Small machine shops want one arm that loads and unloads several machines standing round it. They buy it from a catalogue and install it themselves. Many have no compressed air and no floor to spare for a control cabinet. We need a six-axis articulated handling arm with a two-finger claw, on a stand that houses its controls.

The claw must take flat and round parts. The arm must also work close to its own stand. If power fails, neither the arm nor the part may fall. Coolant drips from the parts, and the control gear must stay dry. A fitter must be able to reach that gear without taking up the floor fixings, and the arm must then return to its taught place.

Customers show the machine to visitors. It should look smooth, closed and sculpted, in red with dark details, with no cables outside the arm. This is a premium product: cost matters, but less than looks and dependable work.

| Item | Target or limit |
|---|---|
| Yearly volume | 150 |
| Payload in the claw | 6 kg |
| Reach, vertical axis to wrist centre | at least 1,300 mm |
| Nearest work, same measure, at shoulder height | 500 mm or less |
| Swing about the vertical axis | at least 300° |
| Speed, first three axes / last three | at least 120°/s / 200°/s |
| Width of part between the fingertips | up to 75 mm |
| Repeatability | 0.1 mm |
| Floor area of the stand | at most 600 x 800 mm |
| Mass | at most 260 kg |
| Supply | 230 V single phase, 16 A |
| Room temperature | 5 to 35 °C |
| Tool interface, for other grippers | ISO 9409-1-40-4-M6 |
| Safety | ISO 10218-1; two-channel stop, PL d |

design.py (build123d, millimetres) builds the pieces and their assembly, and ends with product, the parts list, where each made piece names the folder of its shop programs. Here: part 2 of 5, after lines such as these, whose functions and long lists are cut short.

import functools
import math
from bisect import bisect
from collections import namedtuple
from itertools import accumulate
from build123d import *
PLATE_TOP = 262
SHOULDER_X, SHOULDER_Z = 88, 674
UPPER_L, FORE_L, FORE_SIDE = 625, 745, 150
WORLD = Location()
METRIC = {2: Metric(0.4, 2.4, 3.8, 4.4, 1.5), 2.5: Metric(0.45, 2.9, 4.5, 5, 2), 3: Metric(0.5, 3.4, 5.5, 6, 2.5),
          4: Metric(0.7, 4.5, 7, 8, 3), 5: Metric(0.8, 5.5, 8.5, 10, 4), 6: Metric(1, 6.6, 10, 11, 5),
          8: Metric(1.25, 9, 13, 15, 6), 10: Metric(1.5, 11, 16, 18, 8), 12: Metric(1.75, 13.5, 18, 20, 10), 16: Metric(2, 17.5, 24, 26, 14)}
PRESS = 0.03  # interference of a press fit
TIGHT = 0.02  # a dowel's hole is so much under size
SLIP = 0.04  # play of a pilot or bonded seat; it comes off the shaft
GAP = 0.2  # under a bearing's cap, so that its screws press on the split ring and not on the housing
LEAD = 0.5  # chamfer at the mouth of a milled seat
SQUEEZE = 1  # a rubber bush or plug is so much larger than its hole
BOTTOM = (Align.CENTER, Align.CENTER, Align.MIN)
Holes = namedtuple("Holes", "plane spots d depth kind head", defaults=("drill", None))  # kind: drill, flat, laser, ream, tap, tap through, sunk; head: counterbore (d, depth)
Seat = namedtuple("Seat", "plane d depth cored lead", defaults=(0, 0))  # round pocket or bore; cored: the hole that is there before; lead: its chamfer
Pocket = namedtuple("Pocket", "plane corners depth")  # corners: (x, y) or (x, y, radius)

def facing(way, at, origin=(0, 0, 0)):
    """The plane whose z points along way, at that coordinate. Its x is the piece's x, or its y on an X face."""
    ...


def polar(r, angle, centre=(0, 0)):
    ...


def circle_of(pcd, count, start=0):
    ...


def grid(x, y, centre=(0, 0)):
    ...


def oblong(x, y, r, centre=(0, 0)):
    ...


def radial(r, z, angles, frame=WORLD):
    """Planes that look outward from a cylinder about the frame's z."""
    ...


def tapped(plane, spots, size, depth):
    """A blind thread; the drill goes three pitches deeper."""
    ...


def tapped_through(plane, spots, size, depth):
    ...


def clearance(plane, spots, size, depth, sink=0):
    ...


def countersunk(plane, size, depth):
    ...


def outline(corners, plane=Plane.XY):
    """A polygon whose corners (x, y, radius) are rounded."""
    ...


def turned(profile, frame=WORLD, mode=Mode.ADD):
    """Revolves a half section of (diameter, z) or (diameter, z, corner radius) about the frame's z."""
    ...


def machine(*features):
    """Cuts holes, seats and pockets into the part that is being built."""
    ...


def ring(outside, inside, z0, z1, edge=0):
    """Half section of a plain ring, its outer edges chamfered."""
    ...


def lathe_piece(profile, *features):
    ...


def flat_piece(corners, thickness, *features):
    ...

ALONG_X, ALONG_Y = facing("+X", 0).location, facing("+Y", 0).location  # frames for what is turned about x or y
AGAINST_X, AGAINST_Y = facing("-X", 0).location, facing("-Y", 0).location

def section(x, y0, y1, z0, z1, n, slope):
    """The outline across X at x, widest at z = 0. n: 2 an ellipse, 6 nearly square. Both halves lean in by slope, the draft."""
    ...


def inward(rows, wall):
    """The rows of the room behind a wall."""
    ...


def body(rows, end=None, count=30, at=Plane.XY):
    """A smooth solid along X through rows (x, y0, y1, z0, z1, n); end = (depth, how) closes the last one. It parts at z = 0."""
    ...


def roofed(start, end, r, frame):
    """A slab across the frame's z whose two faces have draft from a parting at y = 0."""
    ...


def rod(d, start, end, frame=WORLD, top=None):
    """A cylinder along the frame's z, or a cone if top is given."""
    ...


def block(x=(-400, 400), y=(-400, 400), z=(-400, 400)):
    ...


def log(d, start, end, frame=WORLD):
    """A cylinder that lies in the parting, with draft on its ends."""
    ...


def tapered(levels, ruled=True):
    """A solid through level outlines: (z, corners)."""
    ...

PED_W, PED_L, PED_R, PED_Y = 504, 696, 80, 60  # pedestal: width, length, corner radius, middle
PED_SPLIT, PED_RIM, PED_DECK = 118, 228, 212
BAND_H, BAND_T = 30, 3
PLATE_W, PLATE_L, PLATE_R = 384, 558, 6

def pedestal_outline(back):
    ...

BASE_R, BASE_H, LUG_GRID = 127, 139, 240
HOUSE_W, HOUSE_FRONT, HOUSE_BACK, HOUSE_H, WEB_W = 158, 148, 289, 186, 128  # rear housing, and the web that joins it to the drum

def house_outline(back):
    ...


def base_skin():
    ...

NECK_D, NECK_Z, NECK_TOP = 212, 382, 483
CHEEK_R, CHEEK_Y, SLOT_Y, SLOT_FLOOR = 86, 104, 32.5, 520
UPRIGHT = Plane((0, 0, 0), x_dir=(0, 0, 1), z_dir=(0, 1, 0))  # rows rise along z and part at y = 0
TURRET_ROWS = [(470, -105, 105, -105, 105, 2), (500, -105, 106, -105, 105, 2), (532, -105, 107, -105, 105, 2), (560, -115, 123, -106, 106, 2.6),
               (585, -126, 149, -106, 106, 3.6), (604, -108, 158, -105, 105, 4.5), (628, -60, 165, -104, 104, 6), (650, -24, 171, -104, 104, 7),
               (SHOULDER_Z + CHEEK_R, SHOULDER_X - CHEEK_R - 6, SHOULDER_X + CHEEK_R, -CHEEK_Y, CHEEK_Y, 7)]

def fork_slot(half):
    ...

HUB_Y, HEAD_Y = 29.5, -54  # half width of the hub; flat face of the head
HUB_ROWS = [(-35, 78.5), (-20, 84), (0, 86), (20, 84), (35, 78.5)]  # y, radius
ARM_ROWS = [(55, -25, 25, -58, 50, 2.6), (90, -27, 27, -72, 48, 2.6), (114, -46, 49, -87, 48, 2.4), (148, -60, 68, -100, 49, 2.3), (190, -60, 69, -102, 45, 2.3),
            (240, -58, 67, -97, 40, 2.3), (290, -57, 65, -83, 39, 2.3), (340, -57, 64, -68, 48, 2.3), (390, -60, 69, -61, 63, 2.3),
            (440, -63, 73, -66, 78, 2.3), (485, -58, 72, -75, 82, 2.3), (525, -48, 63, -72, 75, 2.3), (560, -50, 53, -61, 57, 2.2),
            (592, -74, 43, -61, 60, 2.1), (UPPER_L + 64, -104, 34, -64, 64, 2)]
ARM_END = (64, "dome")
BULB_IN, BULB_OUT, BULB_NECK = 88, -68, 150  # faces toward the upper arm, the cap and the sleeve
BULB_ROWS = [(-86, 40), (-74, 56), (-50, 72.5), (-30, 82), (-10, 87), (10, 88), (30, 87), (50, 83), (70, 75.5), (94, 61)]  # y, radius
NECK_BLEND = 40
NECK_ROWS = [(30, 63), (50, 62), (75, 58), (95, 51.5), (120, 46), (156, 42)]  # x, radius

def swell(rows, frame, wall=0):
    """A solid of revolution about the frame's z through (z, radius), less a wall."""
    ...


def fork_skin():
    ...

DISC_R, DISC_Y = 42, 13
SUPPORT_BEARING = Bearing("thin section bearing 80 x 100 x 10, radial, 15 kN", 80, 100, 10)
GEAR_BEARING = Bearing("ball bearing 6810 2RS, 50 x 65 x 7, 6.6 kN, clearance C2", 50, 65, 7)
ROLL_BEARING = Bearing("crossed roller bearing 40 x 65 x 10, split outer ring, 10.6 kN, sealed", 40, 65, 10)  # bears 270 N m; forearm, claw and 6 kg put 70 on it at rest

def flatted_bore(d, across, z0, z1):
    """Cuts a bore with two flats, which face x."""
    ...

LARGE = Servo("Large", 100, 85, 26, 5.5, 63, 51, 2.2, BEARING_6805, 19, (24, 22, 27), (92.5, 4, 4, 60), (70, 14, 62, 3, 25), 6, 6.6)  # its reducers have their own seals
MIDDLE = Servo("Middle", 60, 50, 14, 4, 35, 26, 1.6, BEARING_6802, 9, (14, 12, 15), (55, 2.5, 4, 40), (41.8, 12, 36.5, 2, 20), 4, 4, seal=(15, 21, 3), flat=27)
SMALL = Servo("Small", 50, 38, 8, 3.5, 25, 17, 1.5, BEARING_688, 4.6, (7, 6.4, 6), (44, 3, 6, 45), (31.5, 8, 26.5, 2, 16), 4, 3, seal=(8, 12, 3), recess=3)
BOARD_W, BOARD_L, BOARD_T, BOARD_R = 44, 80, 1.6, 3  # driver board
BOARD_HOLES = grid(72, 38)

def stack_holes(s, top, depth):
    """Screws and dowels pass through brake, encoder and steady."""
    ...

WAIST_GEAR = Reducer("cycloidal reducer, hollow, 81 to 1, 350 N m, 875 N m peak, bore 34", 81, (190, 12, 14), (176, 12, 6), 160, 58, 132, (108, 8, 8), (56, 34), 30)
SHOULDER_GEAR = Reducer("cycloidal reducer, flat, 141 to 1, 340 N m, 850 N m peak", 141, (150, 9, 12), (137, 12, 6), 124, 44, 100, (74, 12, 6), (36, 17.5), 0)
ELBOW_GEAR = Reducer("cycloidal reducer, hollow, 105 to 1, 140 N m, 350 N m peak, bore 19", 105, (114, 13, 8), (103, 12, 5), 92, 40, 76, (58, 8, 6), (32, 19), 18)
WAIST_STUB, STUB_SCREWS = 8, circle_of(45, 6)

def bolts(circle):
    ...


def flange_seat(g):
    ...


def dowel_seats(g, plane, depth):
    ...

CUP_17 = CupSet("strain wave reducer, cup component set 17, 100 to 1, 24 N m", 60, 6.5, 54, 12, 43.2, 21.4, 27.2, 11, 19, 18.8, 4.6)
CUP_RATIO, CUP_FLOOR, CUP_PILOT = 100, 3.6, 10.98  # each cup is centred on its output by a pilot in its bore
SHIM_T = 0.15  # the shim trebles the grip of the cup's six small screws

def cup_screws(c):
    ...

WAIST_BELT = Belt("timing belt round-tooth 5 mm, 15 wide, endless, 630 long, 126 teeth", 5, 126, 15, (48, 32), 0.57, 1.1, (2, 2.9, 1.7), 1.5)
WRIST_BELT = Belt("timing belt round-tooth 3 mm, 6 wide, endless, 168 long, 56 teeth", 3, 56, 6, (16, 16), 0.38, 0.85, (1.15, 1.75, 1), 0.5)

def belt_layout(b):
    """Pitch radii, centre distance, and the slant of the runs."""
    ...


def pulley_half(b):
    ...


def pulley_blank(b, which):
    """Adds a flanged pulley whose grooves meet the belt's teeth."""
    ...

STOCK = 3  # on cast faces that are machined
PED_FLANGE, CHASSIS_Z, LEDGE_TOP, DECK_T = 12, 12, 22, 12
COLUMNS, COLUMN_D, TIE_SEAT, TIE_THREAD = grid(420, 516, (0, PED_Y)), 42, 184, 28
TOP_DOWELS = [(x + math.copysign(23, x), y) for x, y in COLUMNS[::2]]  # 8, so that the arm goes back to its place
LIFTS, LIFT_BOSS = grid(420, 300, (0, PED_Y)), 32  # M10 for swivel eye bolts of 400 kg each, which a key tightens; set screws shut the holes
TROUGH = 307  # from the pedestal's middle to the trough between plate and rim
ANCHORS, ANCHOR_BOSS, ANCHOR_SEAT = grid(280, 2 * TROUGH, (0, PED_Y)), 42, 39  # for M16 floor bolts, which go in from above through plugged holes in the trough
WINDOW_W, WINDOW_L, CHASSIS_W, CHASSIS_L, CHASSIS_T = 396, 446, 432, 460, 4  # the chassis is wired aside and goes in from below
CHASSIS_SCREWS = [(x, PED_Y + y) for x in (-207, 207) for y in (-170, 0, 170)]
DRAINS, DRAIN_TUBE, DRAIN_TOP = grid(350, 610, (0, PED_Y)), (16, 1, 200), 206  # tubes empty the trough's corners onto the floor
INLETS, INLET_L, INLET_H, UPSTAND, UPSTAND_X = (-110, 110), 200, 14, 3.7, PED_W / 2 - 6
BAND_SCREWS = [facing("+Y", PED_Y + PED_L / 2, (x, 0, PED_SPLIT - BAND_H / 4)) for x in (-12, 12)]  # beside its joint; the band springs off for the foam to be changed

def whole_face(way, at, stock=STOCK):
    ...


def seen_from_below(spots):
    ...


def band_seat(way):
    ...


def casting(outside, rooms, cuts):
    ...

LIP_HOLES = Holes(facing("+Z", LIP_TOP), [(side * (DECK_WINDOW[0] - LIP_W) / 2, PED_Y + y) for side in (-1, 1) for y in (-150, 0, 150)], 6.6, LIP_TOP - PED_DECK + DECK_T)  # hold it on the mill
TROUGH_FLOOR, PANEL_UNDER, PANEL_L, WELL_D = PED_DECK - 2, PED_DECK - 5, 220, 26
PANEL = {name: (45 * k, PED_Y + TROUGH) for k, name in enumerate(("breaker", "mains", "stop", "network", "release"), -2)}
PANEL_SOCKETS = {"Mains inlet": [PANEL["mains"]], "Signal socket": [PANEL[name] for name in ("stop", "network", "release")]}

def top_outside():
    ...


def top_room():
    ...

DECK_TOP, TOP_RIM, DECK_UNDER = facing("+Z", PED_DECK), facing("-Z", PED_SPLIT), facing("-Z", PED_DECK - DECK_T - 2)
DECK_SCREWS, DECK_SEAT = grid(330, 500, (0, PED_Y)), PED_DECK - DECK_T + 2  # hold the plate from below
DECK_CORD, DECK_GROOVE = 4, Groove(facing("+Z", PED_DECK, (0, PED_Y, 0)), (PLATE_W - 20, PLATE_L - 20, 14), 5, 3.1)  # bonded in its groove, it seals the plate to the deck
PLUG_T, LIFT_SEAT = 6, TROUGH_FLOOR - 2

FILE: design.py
TOP_CUTS = [whole_face("-Z", PED_SPLIT), *band_seat("-Z"), Holes(TOP_RIM, seen_from_below(TOP_DOWELS), 8 + TIGHT, 13, "ream"),
            *[Holes(DECK_UNDER, seen_from_below(places), d, DECK_T + 2, "drill", (seat, top - DECK_UNDER.origin.Z))
              for places, d, seat, top in ((DECK_SCREWS, METRIC[12].clear, 22, DECK_SEAT), (DRAINS, DRAIN_TUBE[0] - 2, DRAIN_TUBE[0] + 0.25, DRAIN_TOP))],
            *[Pocket(facing("+Z", PED_DECK + STOCK), corners, STOCK) for corners in (oblong(PLATE_W + 12, PLATE_L + 12, 18, (0, PED_Y)), oblong(PANEL_L + 24, 46, 10.5, (0, PED_Y + TROUGH - 6)))],
            DECK_GROOVE, Holes(DECK_TOP, ANCHORS, WELL_D, DECK_T + 1, "flat"),
            Holes(DECK_TOP, COLUMNS, WELL_D, PED_DECK - TROUGH_FLOOR + PLUG_T, "flat"), clearance(DECK_TOP, COLUMNS, 12, PED_DECK - PED_SPLIT, PED_DECK - TIE_SEAT),
            Holes(DECK_TOP, LIFTS, WELL_D, PED_DECK - LIFT_SEAT, "flat"), tapped(facing("+Z", LIFT_SEAT), LIFTS, 10, 19),
            *[Holes(DECK_TOP, places, d, PED_DECK - PANEL_UNDER) for places, d in (([PANEL["breaker"]], 12.5), (sum(PANEL_SOCKETS.values(), []), 16.5))]]


def make_pedestal_top():
    return casting(top_outside(), [top_room()], [LIP_HOLES, *TOP_CUTS])


def make_anchor_plug():
    return lathe_piece(ring(WELL_D + SQUEEZE, 0, 0, PLUG_T))


def make_deck_seal():
    x, y, r = DECK_GROOVE.size
    with BuildPart() as cord:
        with BuildSketch(Plane.XZ), Locations((x / 2, 0)):
            Circle(DECK_CORD / 2)
        sweep(path=outline(oblong(x, y, r)).wire())
    return cord.part


FILTER_T, FILTER_H = 6, INLET_H + 2.5  # it is stuck on the upstand, and the top presses it down
FILTER_OUTLINE = grid(INLET_L, FILTER_H)


def make_air_filter():
    return flat_piece(FILTER_OUTLINE, FILTER_T)


BAND_W, BAND_GAP = BAND_H - 0.8, 1
BAND_Z = PED_SPLIT - BAND_W / 2
BAND_CUTS = [countersunk(facing("+Y", p.origin.Y, p.origin - (0, 0, BAND_Z)), 4, BAND_T) for p in BAND_SCREWS]


def make_band():
    with BuildPart() as band:
        extrude(outline(pedestal_outline(0)), BAND_W, dir=(0, 0, 1))
        extrude(outline(pedestal_outline(BAND_T)), BAND_W, dir=(0, 0, 1), mode=Mode.SUBTRACT)
        with Locations((0, PED_Y + PED_L / 2, 0)):
            Box(BAND_GAP, 4 * BAND_T, BAND_W, align=BOTTOM, mode=Mode.SUBTRACT)  # butt joint at the back
        machine(*BAND_CUTS)
    return band.part


PLATE_T, PLATE_EDGE = PLATE_TOP - PED_DECK, 2.5
LUGS, BASE_DOWELS, LUG_SEAT = grid(LUG_GRID, LUG_GRID), [(98, -98), (-98, 98)], 17
MOTOR_Y = belt_layout(WAIST_BELT)[2]
MOTOR_CABLE, GROMMET_D = (45, 142), 16
PLATE_OUTLINE = oblong(PLATE_W, PLATE_L, PLATE_R, (0, PED_Y))
CLAMPED, CLAMPED_EARTH = [polar(4.3, a) for a in (-90, 30, 150)], (0, 6.7)  # three cables and an earth wire lie so in the waist
GUIDE_D, GUIDE_BORE, CLIP_AT = 50, 38, (0, 230)  # they turn freely in a bush in the hatch, and a clip holds them far from it
CLIP_D, CLIP_W, CLIP_T, CLIP_LINING, CLIP_SCREW, CLIP_END = 15, 12, 0.8, 1.5, 14.5, 20.5
CLIP_RUN, CLIP_ARC, CLIP_WIDE = 6.74, 293, 14.4  # its rubber: along the lower leg, round the loop, and across
CLIP_AXIS, CLIP_LEGS = CLIP_D / 2 + CLIP_LINING + CLIP_T, 2 * CLIP_T + 0.2
WINDOW_SIDE = [(57, -58, 40), (57, 146, 8), (64, 156, 8), (64, 273, 27)]  # under the base: the waist's belt, pulleys and motor come out through it
PLATE_WINDOW = [*WINDOW_SIDE, *[(-x, *rest) for x, *rest in WINDOW_SIDE[::-1]]]
HATCH_T, HATCH_OUTLINE, HATCH_SCREWS = 6, oblong(170, 344, 12, (0, 108)), [(x, y) for x in (-75, 75) for y in (-40, 108, 256)]
PLATE_EARTH = (60, -120)
PLATE_CUTS = [tapped_through(facing("+Z", PLATE_T), LUGS, 16, PLATE_T), Holes(facing("+Z", PLATE_T), BASE_DOWELS, 8 - TIGHT, 14, "ream"),
              tapped(facing("-Z", 0), seen_from_below(DECK_SCREWS), 12, 25), tapped(facing("-Z", 0), seen_from_below(HATCH_SCREWS), 6, 12), tapped(facing("-Z", 0), seen_from_below([PLATE_EARTH]), 4, 9)]
HATCH_HOLES = [(0, 0, GUIDE_D), (*MOTOR_CABLE, GROMMET_D), *[(*at, METRIC[6].clear) for at in HATCH_SCREWS]]
CLIP_THREAD = tapped_through(facing("+Z", HATCH_T), [(CLIP_AT[0] + CLIP_SCREW, CLIP_AT[1])], 5, HATCH_T)


def make_plate():
    with BuildPart() as plate:
        extrude(outline(PLATE_OUTLINE), PLATE_T, dir=(0, 0, 1))
        chamfer(plate.edges().group_by(Axis.Z)[-1], PLATE_EDGE)
        machine(Pocket(facing("+Z", PLATE_T), PLATE_WINDOW, PLATE_T), *PLATE_CUTS)
    return plate.part


def make_belt_hatch():
    return flat_piece(HATCH_OUTLINE, HATCH_T, *[Holes(facing("+Z", HATCH_T), [(x, y)], d, HATCH_T, "laser") for x, y, d in HATCH_HOLES], CLIP_THREAD)


def bush_profile(hole, bore):
    """A rubber bush in the hatch, with a head on top; its shank swells again below the sheet."""
    d = hole + SQUEEZE
    return [(bore, -6), (d - 2, -6), (d, -4), (d, HATCH_T), (hole + 6, HATCH_T), (hole + 6, HATCH_T + 3), (bore, HATCH_T + 3)]


def make_hatch_guide():
    d = GUIDE_D + 2 * PRESS
    return lathe_piece([(GUIDE_BORE, 0, 4), (d - 1, 0), (d, 0.5), (d, HATCH_T), (GUIDE_D + 6, HATCH_T), (GUIDE_D + 6, HATCH_T + 3), (GUIDE_BORE, HATCH_T + 3, 4)])


def make_clip_band():
    """A P-clip on z = 0; the cables run along y."""
    r, bend, upper = CLIP_AXIS - CLIP_T / 2, 1.5 + CLIP_T / 2, CLIP_LEGS - CLIP_T / 2
    fall = math.degrees(math.asin((CLIP_AXIS - upper - bend) / (r + bend)))
    knee = polar(r + bend, fall)[0]
    with BuildPart() as band:
        with BuildLine(Plane.XZ) as path:
            Line((CLIP_END, CLIP_T / 2), (0, CLIP_T / 2))
            CenterArc((0, CLIP_AXIS), r, -90, -270 - fall)
            CenterArc((knee, upper + bend), bend, 180 - fall, 90 + fall)
            Line((knee, upper), (CLIP_END, upper))
        with BuildSketch(Plane((CLIP_END, 0, CLIP_T / 2), x_dir=(0, 1, 0), z_dir=(-1, 0, 0))):
            Rectangle(CLIP_W, CLIP_T)
        sweep(path=path.line)
        machine(Holes(facing("+Z", CLIP_LEGS), [(CLIP_SCREW, 0)], 5.3, CLIP_LEGS))
        fillet(band.edges().filter_by(Axis.Z).group_by(Axis.X)[-1], 0.4 * CLIP_W)
    return band.part


def make_clip_lining():
    with BuildPart() as lining:
        with BuildSketch(Plane.YZ) as channel:  # grips the band's edges
            with Locations((0, (CLIP_T + CLIP_LINING - 0.8) / 2)):
                Rectangle(CLIP_WIDE, CLIP_T + CLIP_LINING + 0.8)
            with Locations((0, CLIP_T / 2)):
                Rectangle(CLIP_W + 0.1, CLIP_T + 0.1, mode=Mode.SUBTRACT)
            with Locations((0, -0.5)):
                Rectangle(CLIP_W - 4, 1.2, mode=Mode.SUBTRACT)
        extrude(amount=CLIP_RUN)
        revolve(channel.sketch, Axis((0, 0, CLIP_AXIS), (0, 1, 0)), CLIP_ARC)
        split(bisect_by=Plane.XY)  # the screw presses the lips flat
    return lining.part


def make_grommet():
    return lathe_piece(bush_profile(GROMMET_D, 6.5))


# Control gear on the chassis: length, width, height, grams, places.
CONTROLS = {"Servo drive": ("AC servo drive 230 V, 1.2 kW, 6 A, 18 A peak, with safe torque off and overheat trip", 150, 50, 130, 1400, [(-100, -190), (-100, -115), (-100, -40)]),
            "Fan": ("axial fan 120 x 38, 24 V 6 W, 190 m3/h, on feet", 38, 120, 120, 330, [(22, -115)]),
            "Braking resistor": ("braking resistor 40 ohm, 100 W, aluminium case, with thermal switch", 110, 40, 20, 200, [(128, -190)]),
            "Logic supply": ("enclosed switching power supply, 230 V in, 24 V 4.5 A out, 108 W", 129, 97, 30, 340, [(-105, 43)]),
            "Wrist supply": ("enclosed switching power supply, 230 V in, 48 V 21 A out, 1000 W", 240, 115, 41, 1740, [(-62, 163)]),
            "Wrist fuse": ("electronic circuit protector 48 V DC, two channels of 15 A and 2 A, reset by a signal", 60, 18, 60, 60, [(135, 105)]),
            "Shunt regulator": ("shunt regulator for 48 V drives, cuts in at 54 V, 25 W, 400 W peak", 94, 41, 35, 120, [(135, 145)]),
            "Contactor": ("contactor 4 x 25 A, coil 24 V, mirror contact", 70, 45, 80, 480, [(135, -65), (135, -115)]),
            "Safety relay": ("safety relay 24 V, category 4, PL e, two channels, monitored reset, feedback loop, 6 force-guided contacts 6 A", 100, 45, 115, 380, [(135, -15)]),
            "Mains filter": ("mains filter 250 V 16 A", 70, 45, 35, 240, [(130, 197)]),
            "Motion controller": ("motion controller 24 V 15 W, EtherCAT and RS485", 80, 70, 40, 350, [(135, 50)])}
FOOT_L, FOOT_T = 12, 2
BREAKER_H = 48
EARTHS = {"mains": (0, -25, 0), "arm": (0, -3, 0), "tub": (128, -153, 0), "plate": (4, -210, 0)}  # a screw for each earth wire: place, and the way that the wire leaves
EXHAUST_AT, EXHAUST_W, EXHAUST_H, EXHAUST_BORE, EXHAUST_PITCH = (26, 50), 80, 38, 76, 71.5  # this fan blows down through the chassis
STANDOFF_H = 8


def feet(length, at=(0, 0)):
    return [(at[0] + side * (length + FOOT_L) / 2, at[1]) for side in (-1, 1)]


def make_control(name):
    _, length, width, height, _, _ = CONTROLS[name]
    with BuildPart() as unit:
        Box(length, width, height, align=BOTTOM)
        fillet(unit.edges().filter_by(Axis.Z), 2)
        Box(length + 2 * FOOT_L, min(width - 6, 30), FOOT_T, align=BOTTOM)
        with Locations((length / 2 - 10, 0, height)):
            Box(12, width - 8, 8, align=BOTTOM)  # terminals
        if length > 100:
            with Locations((-12, 0, height)), GridLocations(9, 0, int(length / 9) - 5, 1):
                Box(4, width - 12, 3, mode=Mode.SUBTRACT)  # vents
        machine(clearance(facing("+Z", FOOT_T), feet(length), 4, FOOT_T))
    return unit.part


def make_fan():
    _, length, width, height, _, _ = CONTROLS["Fan"]
    axis = Pos(0, 0, height / 2) * ALONG_X
    with BuildPart() as fan:
        add(make_control("Fan"))
        turned(ring(width - 6, 50, -length / 2, length / 2), axis, Mode.SUBTRACT)
        with Locations(axis), PolarLocations(width / 3, 7), Locations(Rot(40, 0, 0)):
            Box(width / 3 - 4, 30, 1.5)  # blades
    return fan.part


def make_exhaust_fan():
    with BuildPart() as fan:
        extrude(outline(oblong(EXHAUST_W, EXHAUST_W, 4)), EXHAUST_H, dir=(0, 0, 1))
        turned(ring(EXHAUST_BORE, 36, 0, EXHAUST_H), mode=Mode.SUBTRACT)
        with Locations((0, 0, EXHAUST_H / 2)), PolarLocations(27.5, 7), Locations(Rot(40, 0, 0)):
            Box(22, 16, 1.5)  # blades
        machine(clearance(facing("+Z", EXHAUST_H), grid(EXHAUST_PITCH, EXHAUST_PITCH), 4, EXHAUST_H))
    return fan.part


def make_circuit_breaker():
    """It bears on z = 0 from below; its neck M12 x 1 and its button stand up through the deck."""
    with BuildPart() as breaker:
        extrude(outline(oblong(32, 24, 3)), BREAKER_H, dir=(0, 0, -1))
        turned([(0, 0), (12, 0), (12, 9), (7, 9), (7, 13), (10, 13), (10, 16, 1), (0, 16)])
    return breaker.part


CONTROL_FEET = [p for _, length, *_, places in CONTROLS.values() for at in places for p in feet(length, at)]
CHASSIS_TOP = facing("+Z", CHASSIS_T)
CHASSIS_OUTLINE = oblong(CHASSIS_W, CHASSIS_L, 30)
EXHAUST_SCREWS = grid(EXHAUST_PITCH, EXHAUST_PITCH, EXHAUST_AT)
CHASSIS_CUTS = [Holes(CHASSIS_TOP, [(x, y - PED_Y) for x, y in CHASSIS_SCREWS], 6.6, CHASSIS_T, "laser"), Holes(CHASSIS_TOP, [EXHAUST_AT], EXHAUST_BORE, CHASSIS_T, "laser"),
                tapped_through(CHASSIS_TOP, [*CONTROL_FEET, *EXHAUST_SCREWS, *[at[:2] for at in EARTHS.values()]], 4, CHASSIS_T)]


def make_chassis():
    return flat_piece(CHASSIS_OUTLINE, CHASSIS_T, *CHASSIS_CUTS)


def make_panel_fitting(thread, body, height, bore):
    """A socket that bears on z = 0 and has its thread toward -z."""
    with BuildPart() as fitting:
        turned([(bore, -10), (thread, -10), (thread, 0), (body - 4, 0), (body - 4, height, 1.5), (bore, height)])
        with BuildSketch():
            RegularPolygon(body / 2, 6, major_radius=False)
            Circle(bore / 2, mode=Mode.SUBTRACT)
        extrude(amount=4)
    return fitting.part


def make_panel_nut(thread, across):
    with BuildPart() as nut:
        with BuildSketch():
            RegularPolygon(across / 2, 6, major_radius=False)
            Circle(thread / 2, mode=Mode.SUBTRACT)
        extrude(amount=3)
    return nut.part


def make_breaker_boot():
    """The breaker's nut, with a silicone hood moulded on."""
    with BuildPart() as boot:
        add(make_panel_nut(12, 15))
        turned([(12.4, 3), (14.4, 3), (14.4, 12.4, 3), (0, 12.4), (0, 11.4), (12.4, 11.4, 2)])
    return boot.part


def make_standoff(height):
    """A hexagon standoff M3, male below z = 0, female on top."""
    with BuildPart() as post:
        with BuildSketch():
            RegularPolygon(5.5 / 2, 6, major_radius=False)
        extrude(amount=height)
        turned(ring(3, 0, -5, 0))
        machine(Holes(facing("+Z", height), [(0, 0)], 3, 6))
    return post.part


def make_ring_terminal():
    with BuildPart() as tag:
        turned(ring(8, 4.3, 0, 0.8))
        with Locations((3, 0, 0)):
            Box(11, 4, 0.8, align=(Align.MIN, Align.CENTER, Align.MIN))
        add(rod(4, 8, 15, Pos(0, 0, 2.1) * ALONG_X))
    return tag.part


def make_driver_board():
    return flat_piece(oblong(BOARD_L, BOARD_W, BOARD_R), BOARD_T, Holes(facing("+Z", BOARD_T), BOARD_HOLES, 3.2, BOARD_T))


# ---------------------------------------------------------------- Base and waist

WAIST_FACE = NECK_Z + 2 - PLATE_TOP  # the reducer's output face, in the base
WAIST_SEAT = WAIST_FACE + flange_seat(WAIST_GEAR)
BASE_ROOM_D, RIM_BORE, BASE_SHELF, BASE_WALL = 238, 230, 80, 9
MOTOR_SHELF, MOTOR_SHELF_T, MOTOR_PLATE_T, REGISTER = 62, 16, 12, 3
MOTOR_SCREWS = grid(104, 64)
WAIST_BELT_Z = 38


def base_room():
    web = WEB_W - 2 * BASE_WALL
    with BuildPart() as room:
        turned([(0, -STOCK - 1), (BASE_ROOM_D, -STOCK - 1), (BASE_ROOM_D - 3, BASE_SHELF, 8), (WAIST_GEAR.body - 2 * STOCK, BASE_SHELF), (WAIST_GEAR.body - 2 * STOCK, WAIST_SEAT + 2.5),
                (RIM_BORE - 1, WAIST_SEAT + 2.5, 4), (RIM_BORE, BASE_H - 3), (RIM_BORE + 8, BASE_H + 1), (0, BASE_H + 1)])
        add(tapered([(-STOCK - 1, house_outline(4)), (MOTOR_SHELF - 2.5, house_outline(7))]))
        add(tapered([(MOTOR_SHELF + MOTOR_SHELF_T, house_outline(7.5)), (HOUSE_H - BASE_WALL, house_outline(BASE_WALL))]))
        add(rod(LARGE.od + 8, 0, 100, Pos(0, MOTOR_Y)))
        extrude(outline(oblong(web + 8, 100, 8, (0, 135)), Plane.XY.offset(-STOCK - 1)), MOTOR_SHELF, dir=(0, 0, 1))  # belt way
        extrude(outline(oblong(web, 52, 8, (0, 151))), BASE_H - 16, dir=(0, 0, 1))  # way of the motor's cable
    return room.part


WAIST_THREADS = tapped_through(facing("+Z", WAIST_SEAT), bolts(WAIST_GEAR.bolts), 6, WAIST_SEAT - BASE_SHELF)
LUG_HOLES = clearance(facing("+Z", 42), LUGS, 16, 42, 42 - LUG_SEAT)
BASE_CUTS = [Pocket(facing("-Z", -STOCK - 1), grid(310, 452, (0, -71)), STOCK + 1), Pocket(facing("-Z", MOTOR_SHELF - STOCK, (0, MOTOR_Y, 0)), oblong(126, 116, 26), STOCK),
             tapped_through(facing("-Z", MOTOR_SHELF, (0, MOTOR_Y, 0)), MOTOR_SCREWS, 6, MOTOR_SHELF_T), Holes(facing("-Z", 0), seen_from_below(BASE_DOWELS), 8, 12, "ream"),
             Seat(facing("+Z", WAIST_SEAT + STOCK), WAIST_GEAR.flange[0] + 4, STOCK, 150), Seat(facing("+Z", WAIST_SEAT), WAIST_GEAR.body, WAIST_SEAT - BASE_SHELF, 150, LEAD),
             WAIST_THREADS, LUG_HOLES]


def make_base():
    return casting(base_skin(), [base_room()], BASE_CUTS)


MOTOR_PLATE_OUTLINE = oblong(122, 108, 24)
MOTOR_PLATE_CUTS = [Seat(facing("+Z", MOTOR_PLATE_T), LARGE.od + 0.2, REGISTER), Seat(facing("+Z", MOTOR_PLATE_T - REGISTER), 48, MOTOR_PLATE_T - REGISTER),
                    tapped_through(facing("+Z", MOTOR_PLATE_T - REGISTER), LARGE.ties, 4, MOTOR_PLATE_T - REGISTER),
                    *[Pocket(facing("+Z", MOTOR_PLATE_T), oblong(6.6, 9.6, 3.2, at), MOTOR_PLATE_T) for at in MOTOR_SCREWS]]  # slots that tension the belt


def make_motor_plate():
    return flat_piece(MOTOR_PLATE_OUTLINE, MOTOR_PLATE_T, *MOTOR_PLATE_CUTS)


PULLEY_HUB = WAIST_FACE - WAIST_GEAR.length - WAIST_STUB - WAIST_BELT_Z


def make_waist_pulley():
    low = -pulley_half(WAIST_BELT)
    with BuildPart() as pulley:
        pulley_blank(WAIST_BELT, 0)
        turned(ring(WAIST_GEAR.shaft[0] + 6, 0, 0, PULLEY_HUB + 2))
        machine(Seat(facing("+Z", PULLEY_HUB + 2), WAIST_GEAR.shaft[0] + SLIP, 2), Seat(facing("+Z", PULLEY_HUB), WAIST_GEAR.shaft[1], PULLEY_HUB - low),
                clearance(facing("-Z", low), STUB_SCREWS, 4, PULLEY_HUB - low, 5))
    return pulley.part


WRIST_HUB = (12, 5)  # diameter, length


def set_screw_z(b):
    return pulley_half(b) + WRIST_HUB[1] / 2 if b is WRIST_BELT else 0


def make_set_pulley(b, d, across, m):
    """A pulley with a flatted bore and a set screw. The wrist's has it in a hub, where it is reached when the belt is on."""
    with BuildPart() as pulley:
        pulley_blank(b, 1)
        if b is WRIST_BELT:
            turned(ring(WRIST_HUB[0], 0, pulley_half(b), pulley_half(b) + WRIST_HUB[1]))
        flatted_bore(d, across, -b.width, 2 * b.width)
        machine(Holes(facing("+X", 30), [(0, set_screw_z(b))], m, 30))
    return pulley.part


# Liners guard the cables in the spinning bores: diameter, wall, length.
WAIST_LINER, ELBOW_LINER, ROLL_LINER, WRIST_LINER, TOOL_LINER = (30, 1.5, 100), (18, 0.5, 130), (8, 0.5, 100), (12, 1, 15), (4, 0.5, 95)
# The three in the servos are steel. Their far ends run in a bush in an aluminium steady, which the brake's dowels centre: liner, thickness, bush.
STEADIES = {LARGE: (ELBOW_LINER, 5, (18, 22, 8)), MIDDLE: (ROLL_LINER, 5, (8, 10, 6)), SMALL: (TOOL_LINER, 4, (4, 5.5, 4))}
# Rubber clamps are squeezed into the cable ways at the ends of a twisting length: way, thickness, and each cable's place and diameter. Their slits are left out
FLOOR_HOLE, TRUNNION_BORE, HEAD_HOLE, NECK_HOLE, HUB_BORE = 70, 44, 34, 28, 14
LOOM_D, EARTH_D = 6.5, 3
Clamp = namedtuple("Clamp", "way thickness holes")
CLAMPS = {"Turret clamp": Clamp(FLOOR_HOLE, 8, [*[(*at, LOOM_D) for at in CLAMPED], (*CLAMPED_EARTH, EARTH_D)]), "Trunnion clamp": Clamp(TRUNNION_BORE, 6, [(-12, -4, LOOM_D), (-12, 4, LOOM_D)]),
          "Elbow clamp": Clamp(22, 6, [(3.5, 1, LOOM_D), (-3.5, -1, LOOM_D)]), "Neck clamp": Clamp(NECK_HOLE, 6, [(0, 0, 5)]), "Hub clamp": Clamp(HUB_BORE, 6, [(0, 0, 5)])}
THROAT = 16  # rounded acetal mouths keep the elbow's cables off both ends of its liner
ELBOW_CLAMP_Z = LARGE.top + STEADIES[LARGE][2][2]


def make_liner(size):
    return lathe_piece(ring(size[0], size[0] - 2 * size[1], -size[2], 0))


def steady_profile(s):
    _, thickness, (_, bore, _) = STEADIES[s]
    back, end = s.top + thickness, ELBOW_CLAMP_Z + CLAMPS["Elbow clamp"].thickness
    boss = [(bore + 8, back), (bore + 8, end), (bore + 1, end), (bore, end - 0.5)] if s is LARGE else [(bore, back)]
    return [(bore, s.top), (s.brake_d - 1, s.top), (s.brake_d - 1, back), *boss]


def steady_cuts(s):
    thickness = STEADIES[s][1]
    return stack_holes(s, s.top + thickness, thickness)


def make_steady(s):
    return lathe_piece(steady_profile(s), *steady_cuts(s))


def clamp_cuts(c):
    return [Holes(facing("+Z", c.thickness), [(x, y)], d, c.thickness) for x, y, d in c.holes]


def make_clamp(name):
    c = CLAMPS[name]
    return lathe_piece(ring(c.way + SQUEEZE, 0, 0, c.thickness), *clamp_cuts(c))


def elbow_throat_profile():
    _, seat, (bore, outside, length) = STEADIES[LARGE]
    bore, outside = bore + 0.2, outside + 2 * PRESS
    return [(bore, 0.4), (bore + 0.8, 0), (outside - 0.8, 0), (outside, 0.4), (outside, length), (THROAT, length, 1.5), (THROAT, seat, 0.6), (bore, seat)]


def make_elbow_throat():
    return lathe_piece(elbow_throat_profile())


# ---------------------------------------------------------------- Turret and shoulder

CAST_WALL = 7
CAP_SEAT, CAP_BORE, CAP_BOSS = 102, 106, 12  # face for the cap's ring, its bore, and how deep that runs
SHOULDER_PAD, SHOULDER_SERVO, SUPPORT_Y, CHEEK_SINK = -31, -43, 36, 6.5
TURRET_FLOOR, FLOOR_BOSS = NECK_Z + 12, NECK_Z + 26
ON_AXIS = (SHOULDER_X, 0, SHOULDER_Z)
CHEEK_AXIS = Pos(*ON_AXIS) * ALONG_Y
WAIST_RING = ring(221, NECK_D + 0.4, 454, 484, 1.5)  # the cast neck is measured, and the bore set to suit it by the tool's offset

@functools.cache
def turret_outside():
    with BuildPart() as outside:
        add(body(TURRET_ROWS, (CHEEK_R, "z"), 36, UPRIGHT))
        add(rod(NECK_D, NECK_Z - 9, NECK_TOP) & roofed(NECK_Z - 2, NECK_TOP + 9, NECK_D / 2 + 1, WORLD))
        for frame in (ALONG_Y, AGAINST_Y):
            add(rod(124, CHEEK_Y - 12, CAP_SEAT + STOCK, Pos(*ON_AXIS) * frame, 121))
    return outside.part


def turret_slot():
    return fork_slot(SLOT_Y) - rod(88, -SLOT_Y - 1, SHOULDER_PAD + 2, CHEEK_AXIS)


@functools.cache
def turret_room():
    rows = inward(TURRET_ROWS, CAST_WALL)
    rows[-1] = (rows[-1][0] - CAST_WALL, *rows[-1][1:])
    with BuildPart() as room:
        add(body(rows, (CHEEK_R - CAST_WALL, "z"), 30, UPRIGHT))
        turned([(0, NECK_Z - 9), (FLOOR_HOLE, NECK_Z - 9), (FLOOR_HOLE, FLOOR_BOSS, 4), (128, FLOOR_BOSS, 4), (134, TURRET_FLOOR, 4), (NECK_D - 13, TURRET_FLOOR, 6), (NECK_D - 13, 476), (0, 476)])
        add(fork_slot(SLOT_Y + CAST_WALL + 1), mode=Mode.SUBTRACT)
        add(rod(120, SHOULDER_SERVO - REGISTER, SUPPORT_Y + SUPPORT_BEARING.width + 2, CHEEK_AXIS), mode=Mode.SUBTRACT)
        for frame in (ALONG_Y, AGAINST_Y):
            add(rod(122, CAP_SEAT - CAP_BOSS, CHEEK_Y + 9, Pos(*ON_AXIS) * frame), mode=Mode.SUBTRACT)
            add(rod(CAP_BORE - 2 * STOCK, CAP_SEAT - CAP_BOSS - 1, CHEEK_Y + 9, Pos(*ON_AXIS) * frame))
        add(rod(88, SLOT_Y - 0.5, CAP_SEAT, CHEEK_AXIS))
    return room.part


def cheek(way, y):
    return facing(way, y, ON_AXIS)


NECK_HOLES = [Holes(facing(way, side * NECK_D / 2), [(x, -side * 469) for x in (-80, -50, 50, 80)], 6.6, 56) for way, side in (("+Y", 1), ("-Y", -1))]  # under the ring; they hold it on the mill
TURRET_CUTS = [Seat(facing("-Z", NECK_Z - 5), NECK_D + 6, 5, 60), Seat(facing("-Z", NECK_Z), WAIST_GEAR.carrier, 2, 60, LEAD), tapped(facing("-Z", NECK_Z + 2), bolts(WAIST_GEAR.out), 8, 18),
               dowel_seats(WAIST_GEAR, facing("-Z", NECK_Z + 2), 14),
               *[f for way, side in (("+Y", 1), ("-Y", -1)) for f in (Seat(cheek(way, side * (CAP_SEAT + STOCK)), 128, STOCK, 96), Seat(cheek(way, side * CAP_SEAT), CAP_BORE, CAP_BOSS + 1, 96))],
               Seat(cheek("+Y", SUPPORT_Y + 12), SUPPORT_BEARING.outside + 0.03, 12.5, 84),  # half a millimetre deeper than the bearing lies, so that the cheeks aren't drawn together
               Seat(cheek("+Y", SUPPORT_Y - 0.5), 95, 3.5, 84), Seat(cheek("+Y", SHOULDER_PAD + 2), 92, 2), dowel_seats(SHOULDER_GEAR, cheek("-Y", SHOULDER_SERVO), 12),
               Pocket(cheek("-Y", -CAP_SEAT), oblong(22, 20, 6.5, (0, -48)), CAP_BOSS + 1),  # lets the servo's lead in; the cap's ring covers it
               Seat(cheek("-Y", SHOULDER_SERVO - REGISTER), LARGE.od, REGISTER), Seat(cheek("-Y", SHOULDER_SERVO), 46, 12),
               clearance(cheek("-Y", SHOULDER_SERVO), bolts(SHOULDER_GEAR.out), 6, 12, CHEEK_SINK), tapped_through(cheek("-Y", SHOULDER_SERVO), LARGE.ties, 4, 12)]


def make_turret():
    return casting(turret_outside(), [turret_slot(), turret_room()], [*NECK_HOLES, *TURRET_CUTS])


def make_waist_ring():
    return lathe_piece(WAIST_RING)


CAP_RING_D, CAP_RING_H, CAP_D, CAP_H, CAP_FIT = 122, 10, 106, 17, 101
CAP_SCREWS, CAP_SCREW_Z = (30, 150, 270), 4.5
CAP_SEAL = (98.6, 1.5, -1.6)  # O-ring: groove diameter, cord, height
CAP_RING = [(CAP_FIT, -6), (CAP_BORE - 1, -6), (CAP_BORE - SLIP, -5), (CAP_BORE - SLIP, 0), (CAP_RING_D, 0), (CAP_RING_D, CAP_RING_H, 2.5), (CAP_FIT + 1, CAP_RING_H), (CAP_FIT, CAP_RING_H - 1)]
CAP_RING_CUTS = [tapped_through(p, [(0, 0)], 4, 11) for p in radial(CAP_RING_D / 2, CAP_SCREW_Z, CAP_SCREWS)]
CAP = [(95, -4), (CAP_FIT - 0.8, -4), (CAP_FIT - 0.1, -3.6), (CAP_FIT - 0.1, CAP_SEAL[2] - 1), (CAP_SEAL[0], CAP_SEAL[2] - 1), (CAP_SEAL[0], CAP_SEAL[2] + 1), (CAP_FIT - 0.1, CAP_SEAL[2] + 1),
       (CAP_FIT - 0.1, CAP_RING_H), (CAP_D, CAP_RING_H), (CAP_D, CAP_H, 3.5), (0, CAP_H), (0, CAP_H - 3), (95, CAP_H - 3)]


def make_cap_ring():
    return lathe_piece(CAP_RING, *CAP_RING_CUTS)


def make_cap():
    return lathe_piece(CAP)


TRUNNION_SCREWS, TRUNNION_PILOT, TRUNNION_TOP, TRUNNION_SINK = circle_of(64, 6, 30), 50, SUPPORT_Y + SUPPORT_BEARING.width + 3, 11.5
SHOULDER_TRUNNION = [(TRUNNION_BORE, HUB_Y - 4, 1.2), (TRUNNION_PILOT - 0.8, HUB_Y - 4), (TRUNNION_PILOT - SLIP, HUB_Y - 3.6), (TRUNNION_PILOT - SLIP, HUB_Y), (78.4, HUB_Y), (79.97, HUB_Y + 0.8),
                     (79.97, TRUNNION_TOP - 3), (86, TRUNNION_TOP - 3), (86, TRUNNION_TOP), (TRUNNION_BORE, TRUNNION_TOP, 2)]
TRUNNION_EARTH = (33, 0)  # earths the upper arm
SHOULDER_TRUNNION_CUTS = [clearance(facing("+Z", TRUNNION_TOP), TRUNNION_SCREWS, 5, TRUNNION_TOP - HUB_Y, TRUNNION_SINK), tapped(facing("+Z", TRUNNION_TOP), [TRUNNION_EARTH], 4, 9)]


def make_shoulder_trunnion():
    return lathe_piece(SHOULDER_TRUNNION, *SHOULDER_TRUNNION_CUTS)


# ---------------------------------------------------------------- Upper arm and elbow

HUB_SEAT, HUB_WALL = SHOULDER_PAD - flange_seat(SHOULDER_GEAR), 21.5
HEAD_AT, HEAD_BOSS = (UPPER_L, 0, 0), HEAD_Y + 21
HEAD_AXIS = Pos(*HEAD_AT) * ALONG_Y
THROAT_SEAT, THROAT_DEPTH, THROAT_L = 38, 12, HEAD_BOSS - HEAD_Y - 2
HEAD_THROAT = [(THROAT, 0, 1.5), (THROAT_SEAT + 2 * PRESS, 0), (THROAT_SEAT + 2 * PRESS, THROAT_DEPTH - 0.5), (THROAT_SEAT - 1, THROAT_DEPTH),
               (HEAD_HOLE - 3, THROAT_DEPTH), (HEAD_HOLE - 3, THROAT_L), (THROAT, THROAT_L, 6)]


@functools.cache
def arm_outside():
    far = block((UPPER_L - 95, UPPER_L + 85), (-400, 0), (-90, 90)) - roofed(HEAD_Y - 2, 200, 100, HEAD_AXIS)
    return (body(ARM_ROWS, ARM_END, 44) - far) + (swell(HUB_ROWS, ALONG_Y * Rot(0, 0, 180)) & roofed(-HUB_Y - 2, HUB_Y + 2, 90, ALONG_Y))


@functools.cache
def arm_room():
    rows = inward(ARM_ROWS, CAST_WALL - 1)[2:]
    rows[-1] = (rows[-1][0] - CAST_WALL, *rows[-1][1:])
    with BuildPart() as room:
        add(body(rows, (ARM_END[0] - CAST_WALL, "dome"), 36))
        with Locations((UPPER_L - 5, HEAD_Y + CAST_WALL - 100, 0)):
            Box(160, 200, 160, mode=Mode.SUBTRACT)
        add(rod(78, HEAD_Y, HEAD_BOSS, HEAD_AXIS), mode=Mode.SUBTRACT)
        add(rod(HEAD_HOLE, HEAD_Y - 9, HEAD_BOSS + 1, HEAD_AXIS))
        turned([(0, -HUB_Y - 9), (SHOULDER_GEAR.flange[0] - 5, -HUB_Y - 9), (SHOULDER_GEAR.flange[0] - 5, HUB_SEAT - STOCK, 3), (SHOULDER_GEAR.body - 6, HUB_SEAT - STOCK),
                (SHOULDER_GEAR.body - 6, HUB_WALL, 3), (TRUNNION_PILOT - 6, HUB_WALL), (TRUNNION_PILOT - 6, HUB_Y + 9), (0, HUB_Y + 9)], ALONG_Y)
        extrude(outline(oblong(24, 22, 5, (HUB_WALL - 12.5, 0)), Plane.YZ.offset(50)), 70, dir=(1, 0, 0))  # cable way
        add(Solid.make_loft([Plane.XY * section(*r, 0) for r in ((88, -14, 20, -36, 20, 3), (102, -23, 25, -58, 34, 2.6), (118, -30, 34, -70, 37, 2.4))]))
    return room.part


TRUNNION_THREADS = tapped_through(facing("+Y", HUB_Y), TRUNNION_SCREWS, 5, HUB_Y - HUB_WALL)
HUB_HOLES = Holes(facing("-Y", HUB_SEAT), [polar(SHOULDER_GEAR.bolts[0] / 2, a) for a in (60, 120, 240, 300)], 6.6, HUB_Y - HUB_SEAT + 4)  # hold it on the mill
HUB_RIM = Seat(facing("+Y", HUB_Y + 5), 184, 5, 124)
ARM_CUTS = [Seat(facing("-Y", -HUB_Y - 5), 184, 5, 140), Seat(facing("-Y", -HUB_Y), SHOULDER_GEAR.flange[0] + 1, HUB_Y + HUB_SEAT, 112), Seat(facing("-Y", HUB_SEAT), SHOULDER_GEAR.body, 25, 112, LEAD),
            tapped(facing("-Y", HUB_SEAT), bolts(SHOULDER_GEAR.bolts), 6, 15),
            Seat(facing("-Y", HEAD_Y - 5, HEAD_AT), 144, 5, 30), Seat(facing("-Y", HEAD_Y, HEAD_AT), ELBOW_GEAR.carrier, 2, 30, LEAD), Seat(facing("-Y", HEAD_Y + 2, HEAD_AT), THROAT_SEAT, THROAT_DEPTH, 30),
            dowel_seats(ELBOW_GEAR, facing("-Y", HEAD_Y + 2, HEAD_AT), 12), tapped(facing("-Y", HEAD_Y + 2, HEAD_AT), bolts(ELBOW_GEAR.out), 6, 14),
            HUB_HOLES, Seat(facing("+Y", HUB_Y + 5), 116, 5, 40), HUB_RIM, Seat(facing("-Y", HUB_WALL), TRUNNION_PILOT, HUB_Y - HUB_WALL + 1, 40)]


def make_upper_arm():
    return casting(arm_outside(), [arm_room()], [*ARM_CUTS, TRUNNION_THREADS])


def make_head_throat():
    return lathe_piece(HEAD_THROAT)


ELBOW_FACE = FORE_SIDE + HEAD_Y + 2  # the reducer's output face, in the bulb
ELBOW_SEAT, ELBOW_SERVO, ELBOW_RING_FIT = ELBOW_FACE + flange_seat(ELBOW_GEAR), 42, 118
NECK_FLOOR, NECK_PILOT, NECK_SCREWS = 132, 66, circle_of(48, 6, 30)
ROLL_LEAD = (MIDDLE.lead_at[1], 0)
BULB_AXIS, NECK_AXIS = ALONG_Y * Rot(0, 0, 180), ALONG_X * Rot(0, 0, 90)


@functools.cache
def bulb_outside():
    with BuildPart() as outside:
        add([swell(BULB_ROWS, BULB_AXIS), swell(NECK_ROWS, NECK_AXIS)])
        fillet(outside.edges().filter_by(GeomType.BSPLINE).sort_by(SortBy.LENGTH)[-1], NECK_BLEND)
        add(roofed(BULB_OUT - 2, BULB_IN + 2, 95, ALONG_Y) + block((70, 200), (-80, 80), (-80, 80)), mode=Mode.INTERSECT)
        add(roofed(-100, BULB_NECK + 2, 100, ALONG_X), mode=Mode.INTERSECT)
    return outside.part


@functools.cache
def bulb_room():
    with BuildPart() as room:
        add(swell(BULB_ROWS, BULB_AXIS, CAST_WALL) & rod(200, BULB_OUT + CAP_BOSS, ELBOW_SERVO - REGISTER, ALONG_Y))
        add(swell(NECK_ROWS, NECK_AXIS, CAST_WALL) & block((55, NECK_FLOOR), (-100, ELBOW_SERVO - REGISTER - 1)))
        turned([(0, BULB_OUT - 9), (CAP_BORE - 6, BULB_OUT - 9), (CAP_BORE - 6, 0), (74, 0), (74, 60), (ELBOW_GEAR.body - 6, 60), (ELBOW_GEAR.body - 6, ELBOW_SEAT + STOCK),
                (ELBOW_RING_FIT - 6, ELBOW_SEAT + STOCK), (ELBOW_RING_FIT - 6, BULB_IN + 9), (0, BULB_IN + 9)], ALONG_Y)
        add(rod(NECK_HOLE, NECK_FLOOR - 1, BULB_NECK + 9, ALONG_X))
    return room.part


BULB_CUTS = [Seat(facing("+Y", BULB_IN + 5), 134, 5, 108), Seat(facing("+Y", BULB_IN), ELBOW_RING_FIT, BULB_IN - ELBOW_SEAT, 82), Seat(facing("+Y", ELBOW_SEAT), ELBOW_GEAR.body, 20, 70, LEAD),
             tapped(facing("+Y", ELBOW_SEAT), bolts(ELBOW_GEAR.bolts), 5, 14),
             Seat(facing("-Y", BULB_OUT - 5), 128, 5, 96), Seat(facing("-Y", BULB_OUT), CAP_BORE, CAP_BOSS + 1, 96), Seat(facing("-Y", ELBOW_SERVO - REGISTER), LARGE.od, REGISTER, 70),
             tapped(facing("-Y", ELBOW_SERVO), LARGE.ties, 4, 11.6),
             Seat(facing("+X", BULB_NECK + 5), 92, 5, 24), Seat(facing("+X", BULB_NECK), NECK_PILOT, 4, 24, LEAD), tapped_through(facing("+X", BULB_NECK - 4), NECK_SCREWS, 5, BULB_NECK - 4 - NECK_FLOOR),
             Holes(facing("+X", BULB_NECK - 4), [ROLL_LEAD], 6, BULB_NECK - 4 - NECK_FLOOR)]


def make_elbow_housing():
    return casting(bulb_outside(), [bulb_room()], BULB_CUTS)


ELBOW_RING = [(114.6, -6), (ELBOW_RING_FIT - 0.8, -6), (ELBOW_RING_FIT - SLIP, -5.2), (ELBOW_RING_FIT - SLIP, 0), (129, 0), (129, 7, 2), (114.6, 7)]


def make_elbow_ring():
    return lathe_piece(ELBOW_RING)


# ---------------------------------------------------------------- Forearm

SLEEVE_D, SLEEVE_BORE, SLEEVE_FLOOR, SLEEVE_STEP, SLEEVE_SINK, SLEEVE_END = 80, 64, 162, 173, 6, 273  # the floor is milled; a boring bar reaches to the step
# The roll drive is built in its case, and goes into the sleeve as one: servo, strain wave cup set, crossed roller bearing.
ROLL_SERVO, ROLL_SEAT, ROLL_RACE, ROLL_CASE_D, ROLL_CAP_T = 218, 250, 257, 76, 3
ROLL_SPLINE, ROLL_FACE, ROLL_BOLTS = ROLL_SERVO + MIDDLE.nose_l, ROLL_RACE + ROLL_BEARING.width, circle_of(70.5, 12, 15)
ROLL_WALL, ROLL_CUP, ROLL_JOURNAL, ROLL_SHOULDER = ROLL_SPLINE - CUP_17.width, ROLL_SPLINE + CUP_17.cup + SHIM_T, ROLL_FACE - 3, 47
ROLL_SPLINE_TURN, HUB_SCREWS = 15, circle_of(32, 8, 22.5)  # the spline is turned so that its screws pass the servo's
ROOT_RING = ring(87, 76.1, BULB_NECK + 0.2, BULB_NECK + 8, 1.5)
SLEEVE = [(NECK_HOLE, BULB_NECK - 3.8), (NECK_PILOT - 1, BULB_NECK - 3.8), (NECK_PILOT - SLIP, BULB_NECK - 3.3), (NECK_PILOT - SLIP, BULB_NECK), (76, BULB_NECK), (76, BULB_NECK + 8),
          (SLEEVE_D + 1, BULB_NECK + 8), (SLEEVE_D, SLEEVE_END), (ROLL_CASE_D + 0.4, SLEEVE_END), (ROLL_CASE_D + 0.4, ROLL_SEAT), (SLEEVE_BORE + 1, ROLL_SEAT), (SLEEVE_BORE, ROLL_SEAT - 0.5),
          (SLEEVE_BORE, SLEEVE_STEP), (NECK_HOLE, SLEEVE_STEP)]
SLEEVE_CUTS = [Seat(facing("+Z", SLEEVE_STEP), SLEEVE_BORE - 2, SLEEVE_STEP - SLEEVE_FLOOR, NECK_HOLE), clearance(facing("+Z", SLEEVE_FLOOR), NECK_SCREWS, 5, SLEEVE_FLOOR - BULB_NECK + 4, SLEEVE_SINK),
               tapped(facing("+Z", ROLL_SEAT), ROLL_BOLTS, 3, 12), Holes(facing("-Z", BULB_NECK - 3.8), [ROLL_LEAD], 6, SLEEVE_FLOOR - BULB_NECK + 3.8)]
ROLL_CASE = [(MIDDLE.od, ROLL_SERVO), (MIDDLE.od, ROLL_SERVO - 1.6), (MIDDLE.od + 0.8, ROLL_SERVO - 2), (SLEEVE_BORE - 1, ROLL_SERVO - 2), (SLEEVE_BORE - SLIP, ROLL_SERVO - 1.5), (SLEEVE_BORE - SLIP, ROLL_SEAT),
             (ROLL_CASE_D, ROLL_SEAT), (ROLL_CASE_D, ROLL_FACE - GAP), (ROLL_BEARING.outside + 0.6, ROLL_FACE - GAP), (ROLL_BEARING.outside + 0.01, ROLL_FACE - 0.5), (ROLL_BEARING.outside + 0.01, ROLL_RACE),
             (CUP_17.od + 0.4, ROLL_RACE), (CUP_17.od + 0.4, ROLL_SPLINE + 1), (CUP_17.od, ROLL_SPLINE), (CUP_17.od, ROLL_WALL), (46, ROLL_WALL), (46, ROLL_SERVO)]
ROLL_CASE_CUTS = [clearance(facing("+Z", ROLL_FACE - GAP), ROLL_BOLTS, 3, ROLL_FACE - GAP - ROLL_SEAT), tapped_through(facing("-Z", ROLL_SERVO), MIDDLE.ties, MIDDLE.tie_m, ROLL_WALL - ROLL_SERVO),
                  tapped_through(facing("-Z", ROLL_SERVO), circle_of(CUP_17.pcd, CUP_17.count, 180 / CUP_17.count + ROLL_SPLINE_TURN), 3, ROLL_WALL - ROLL_SERVO)]
ROLL_FLANGE = [(ROLL_LINER[0] + 0.1, ROLL_CUP - 3.5), (CUP_PILOT - 0.6, ROLL_CUP - 3.5), (CUP_PILOT, ROLL_CUP - 3.2), (CUP_PILOT, ROLL_CUP), (ROLL_SHOULDER, ROLL_CUP), (ROLL_SHOULDER, ROLL_RACE),
               (ROLL_BEARING.bore + 0.01, ROLL_RACE), (ROLL_BEARING.bore + 0.01, ROLL_JOURNAL - 0.5), (ROLL_BEARING.bore - 1, ROLL_JOURNAL), (ROLL_LINER[0] + 0.1, ROLL_JOURNAL)]
ROLL_FLANGE_CUTS = [tapped_through(facing("+Z", ROLL_JOURNAL), places, m, ROLL_JOURNAL - ROLL_CUP) for places, m in ((cup_screws(CUP_17), 3), (HUB_SCREWS, 4))]
ROLL_CAP = ring(ROLL_CASE_D - 0.2, 58, 0, ROLL_CAP_T)
ROLL_CAP_CUTS = [clearance(facing("+Z", ROLL_CAP_T), ROLL_BOLTS, 3, ROLL_CAP_T)]


def make_root_ring():
    return lathe_piece(ROOT_RING)


def make_sleeve():
    return lathe_piece(SLEEVE, *SLEEVE_CUTS)


def make_roll_case():
    return lathe_piece(ROLL_CASE, *ROLL_CASE_CUTS)


def make_roll_flange():
    return lathe_piece(ROLL_FLANGE, *ROLL_FLANGE_CUTS)


def make_roll_cap():
    return lathe_piece(ROLL_CAP, *ROLL_CAP_CUTS)


TUBE_D, TUBE_WALL, TUBE_START, TUBE_END = 70, 4, 275, 630
TUBE_BORE, TUBE_SEAT = 64, 25  # both ends are bored
SPIGOT_D = TUBE_BORE - SLIP
HUB_END, HUB_SINK, REAR_SCREWS, FRONT_SCREWS = 293, 12, 282, 622
REAR_ANGLES, FRONT_ANGLES = range(0, 360, 60), range(30, 360, 60)
TRAY_SCREWS = [(-9, -24), (9, -24)]
TUBE_HUB = [(HUB_BORE, ROLL_JOURNAL + GAP), (ROLL_BEARING.bore - 0.8, ROLL_JOURNAL + GAP), (ROLL_BEARING.bore - SLIP / 2, ROLL_JOURNAL + 0.6), (ROLL_BEARING.bore - SLIP / 2, ROLL_FACE), (ROLL_SHOULDER, ROLL_FACE),
            (ROLL_SHOULDER, TUBE_START - 1.5), (TUBE_D - 0.2, TUBE_START - 1.5), (TUBE_D - 0.2, TUBE_START), (SPIGOT_D, TUBE_START), (SPIGOT_D, HUB_END - 1), (SPIGOT_D - 2, HUB_END), (HUB_BORE, HUB_END, 2)]
TUBE_HUB_CUTS = [clearance(facing("+Z", HUB_END), HUB_SCREWS, 4, HUB_END - ROLL_JOURNAL - GAP, HUB_SINK), tapped(facing("+Z", HUB_END), TRAY_SCREWS, 3, 6.5),
                 *[tapped(p, [(0, 0)], 4, 8.5) for p in radial(TUBE_BORE / 2, REAR_SCREWS, REAR_ANGLES)]]
TUBE = [(TUBE_BORE + 1, TUBE_START), (TUBE_D, TUBE_START), (TUBE_D, TUBE_END), (TUBE_BORE + 1, TUBE_END), (TUBE_BORE, TUBE_END - 0.5), (TUBE_BORE, TUBE_END - TUBE_SEAT + 1),
        (TUBE_D - 2 * TUBE_WALL, TUBE_END - TUBE_SEAT), (TUBE_D - 2 * TUBE_WALL, TUBE_START + TUBE_SEAT), (TUBE_BORE, TUBE_START + TUBE_SEAT - 1), (TUBE_BORE, TUBE_START + 0.5)]
TUBE_CUTS = [countersunk(p, 4, TUBE_WALL) for p in radial(TUBE_D / 2, REAR_SCREWS, REAR_ANGLES) + radial(TUBE_D / 2, FRONT_SCREWS, FRONT_ANGLES)]  # the cones leave the tube no play; the rings hide them
ROLL_RING_D, COLLAR_D = 80, 76.5
ROLL_RING, COLLAR = ring(ROLL_RING_D, TUBE_D + 0.4, SLEEVE_END + 1, SLEEVE_END + 14, 1), ring(COLLAR_D, TUBE_D + 0.4, 614, 633, 1.2)
ROLL_RING_SET, COLLAR_SET = FRONT_ANGLES[::2], REAR_ANGLES[::2]  # set screws
ROLL_RING_CUTS = [tapped_through(p, [(0, 0)], 3, 6) for p in radial(ROLL_RING_D / 2, REAR_SCREWS, ROLL_RING_SET)]
COLLAR_CUTS = [tapped_through(p, [(0, 0)], 3, 4) for p in radial(COLLAR_D / 2, FRONT_SCREWS, COLLAR_SET)]


def make_tube_hub():
    return lathe_piece(TUBE_HUB, *TUBE_HUB_CUTS)


def make_forearm_tube():
    return lathe_piece(TUBE, *TUBE_CUTS)


def make_roll_ring():
    return lathe_piece(ROLL_RING, *ROLL_RING_CUTS)


def make_collar():
    return lathe_piece(COLLAR, *COLLAR_CUTS)


TRAY_T, TRAY_BEND, TRAY_Z, TRAY_W, TRAY_END, TAB_W, TAB_LOW = 3, 3, -11, 50, 548, 27, -28
TRAY_BOARDS = [342, 424, 506]
TRAY_POSTS = [(x + u, v) for x in TRAY_BOARDS for u, v in BOARD_HOLES]
TRAY_NECK = 9  # length of the tab's root


def make_board_tray():
    under, out = TRAY_Z - TRAY_T, TRAY_BEND + TRAY_T
    with BuildPart() as tray:
        extrude(outline([(HUB_END, TAB_LOW), (HUB_END + TRAY_T, TAB_LOW), (HUB_END + TRAY_T, under, TRAY_BEND), (TRAY_END, under), (TRAY_END, TRAY_Z), (HUB_END, TRAY_Z, out)], Plane.XZ), TAB_W / 2, both=True)
        extrude(outline(oblong(TRAY_END - HUB_END - TRAY_NECK, TRAY_W, 3, ((TRAY_END + HUB_END + TRAY_NECK) / 2, 0)), Plane.XY.offset(under)), TRAY_T, dir=(0, 0, 1))
        machine(clearance(facing("+X", HUB_END + TRAY_T), TRAY_SCREWS, 3, TRAY_T), tapped_through(facing("+Z", TRAY_Z), TRAY_POSTS, 3, TRAY_T))
    return tray.part


# ---------------------------------------------------------------- Wrist, about its bending axis

FORK_BACK, FORK_SHOULDER, FORK_FACE, FORK_SLOT, COVER_START = -137, TUBE_END - FORE_L, 27, 14.5, -84
BEVEL_X, BEVEL_D, BEVEL_LOW, BEVEL_SCREWS = -belt_layout(WRIST_BELT)[2], 24, -11, [(0, -16), (0, 16)]
BEVEL_SLIDE = 0.4  # the gearbox slides so far each way to tension the belt
SPLINE_Y, WRIST_BELT_Y, DOME_Y = 20, 41, 36.5
CAP_SCREWS_5, COVER_SCREWS = circle_of(60.5, 8, 22.5), [(0, -14), (0, 14)]
# The knuckle hangs on both prongs: on the crossed roller bearing, and on a ball bearing round the steel sleeve that keeps the cup's grease in.
GREASE_D, GEAR_RACE = 48, DISC_Y - GEAR_BEARING.width
SKIRT_D, SKIRT_Y = 63, 23.2  # the bridge's skirt centres it on the circular spline itself
WRIST_CABLE_Y = -20


@functools.cache
def fork_outside():
    slot = tapered([(z, oblong(120, 2 * half, 3, (x + 60, 0))) for z, x, half in ((-42, -67, FORK_SLOT + 1), (-15, -44.6, FORK_SLOT + 0.35), (0, -44, FORK_SLOT), (15, -44.6, FORK_SLOT + 0.35), (42, -67, FORK_SLOT + 1))])
    thin = Solid.extrude(outline([(FORK_FACE + 2, 45), (-FORK_FACE - 2, 45), (-FORK_FACE - 3, 0), (-FORK_FACE - 2, -45), (FORK_FACE + 2, -45), (FORK_FACE + 3, 0)], Plane.YZ.offset(-130)).face(), (200, 0, 0))
    return ((fork_skin() & (thin + roofed(-140, COVER_START + 2, 50, ALONG_X))) - slot) + log(TUBE_D + 4, FORK_BACK - 2, FORK_SHOULDER + 3, ALONG_X)
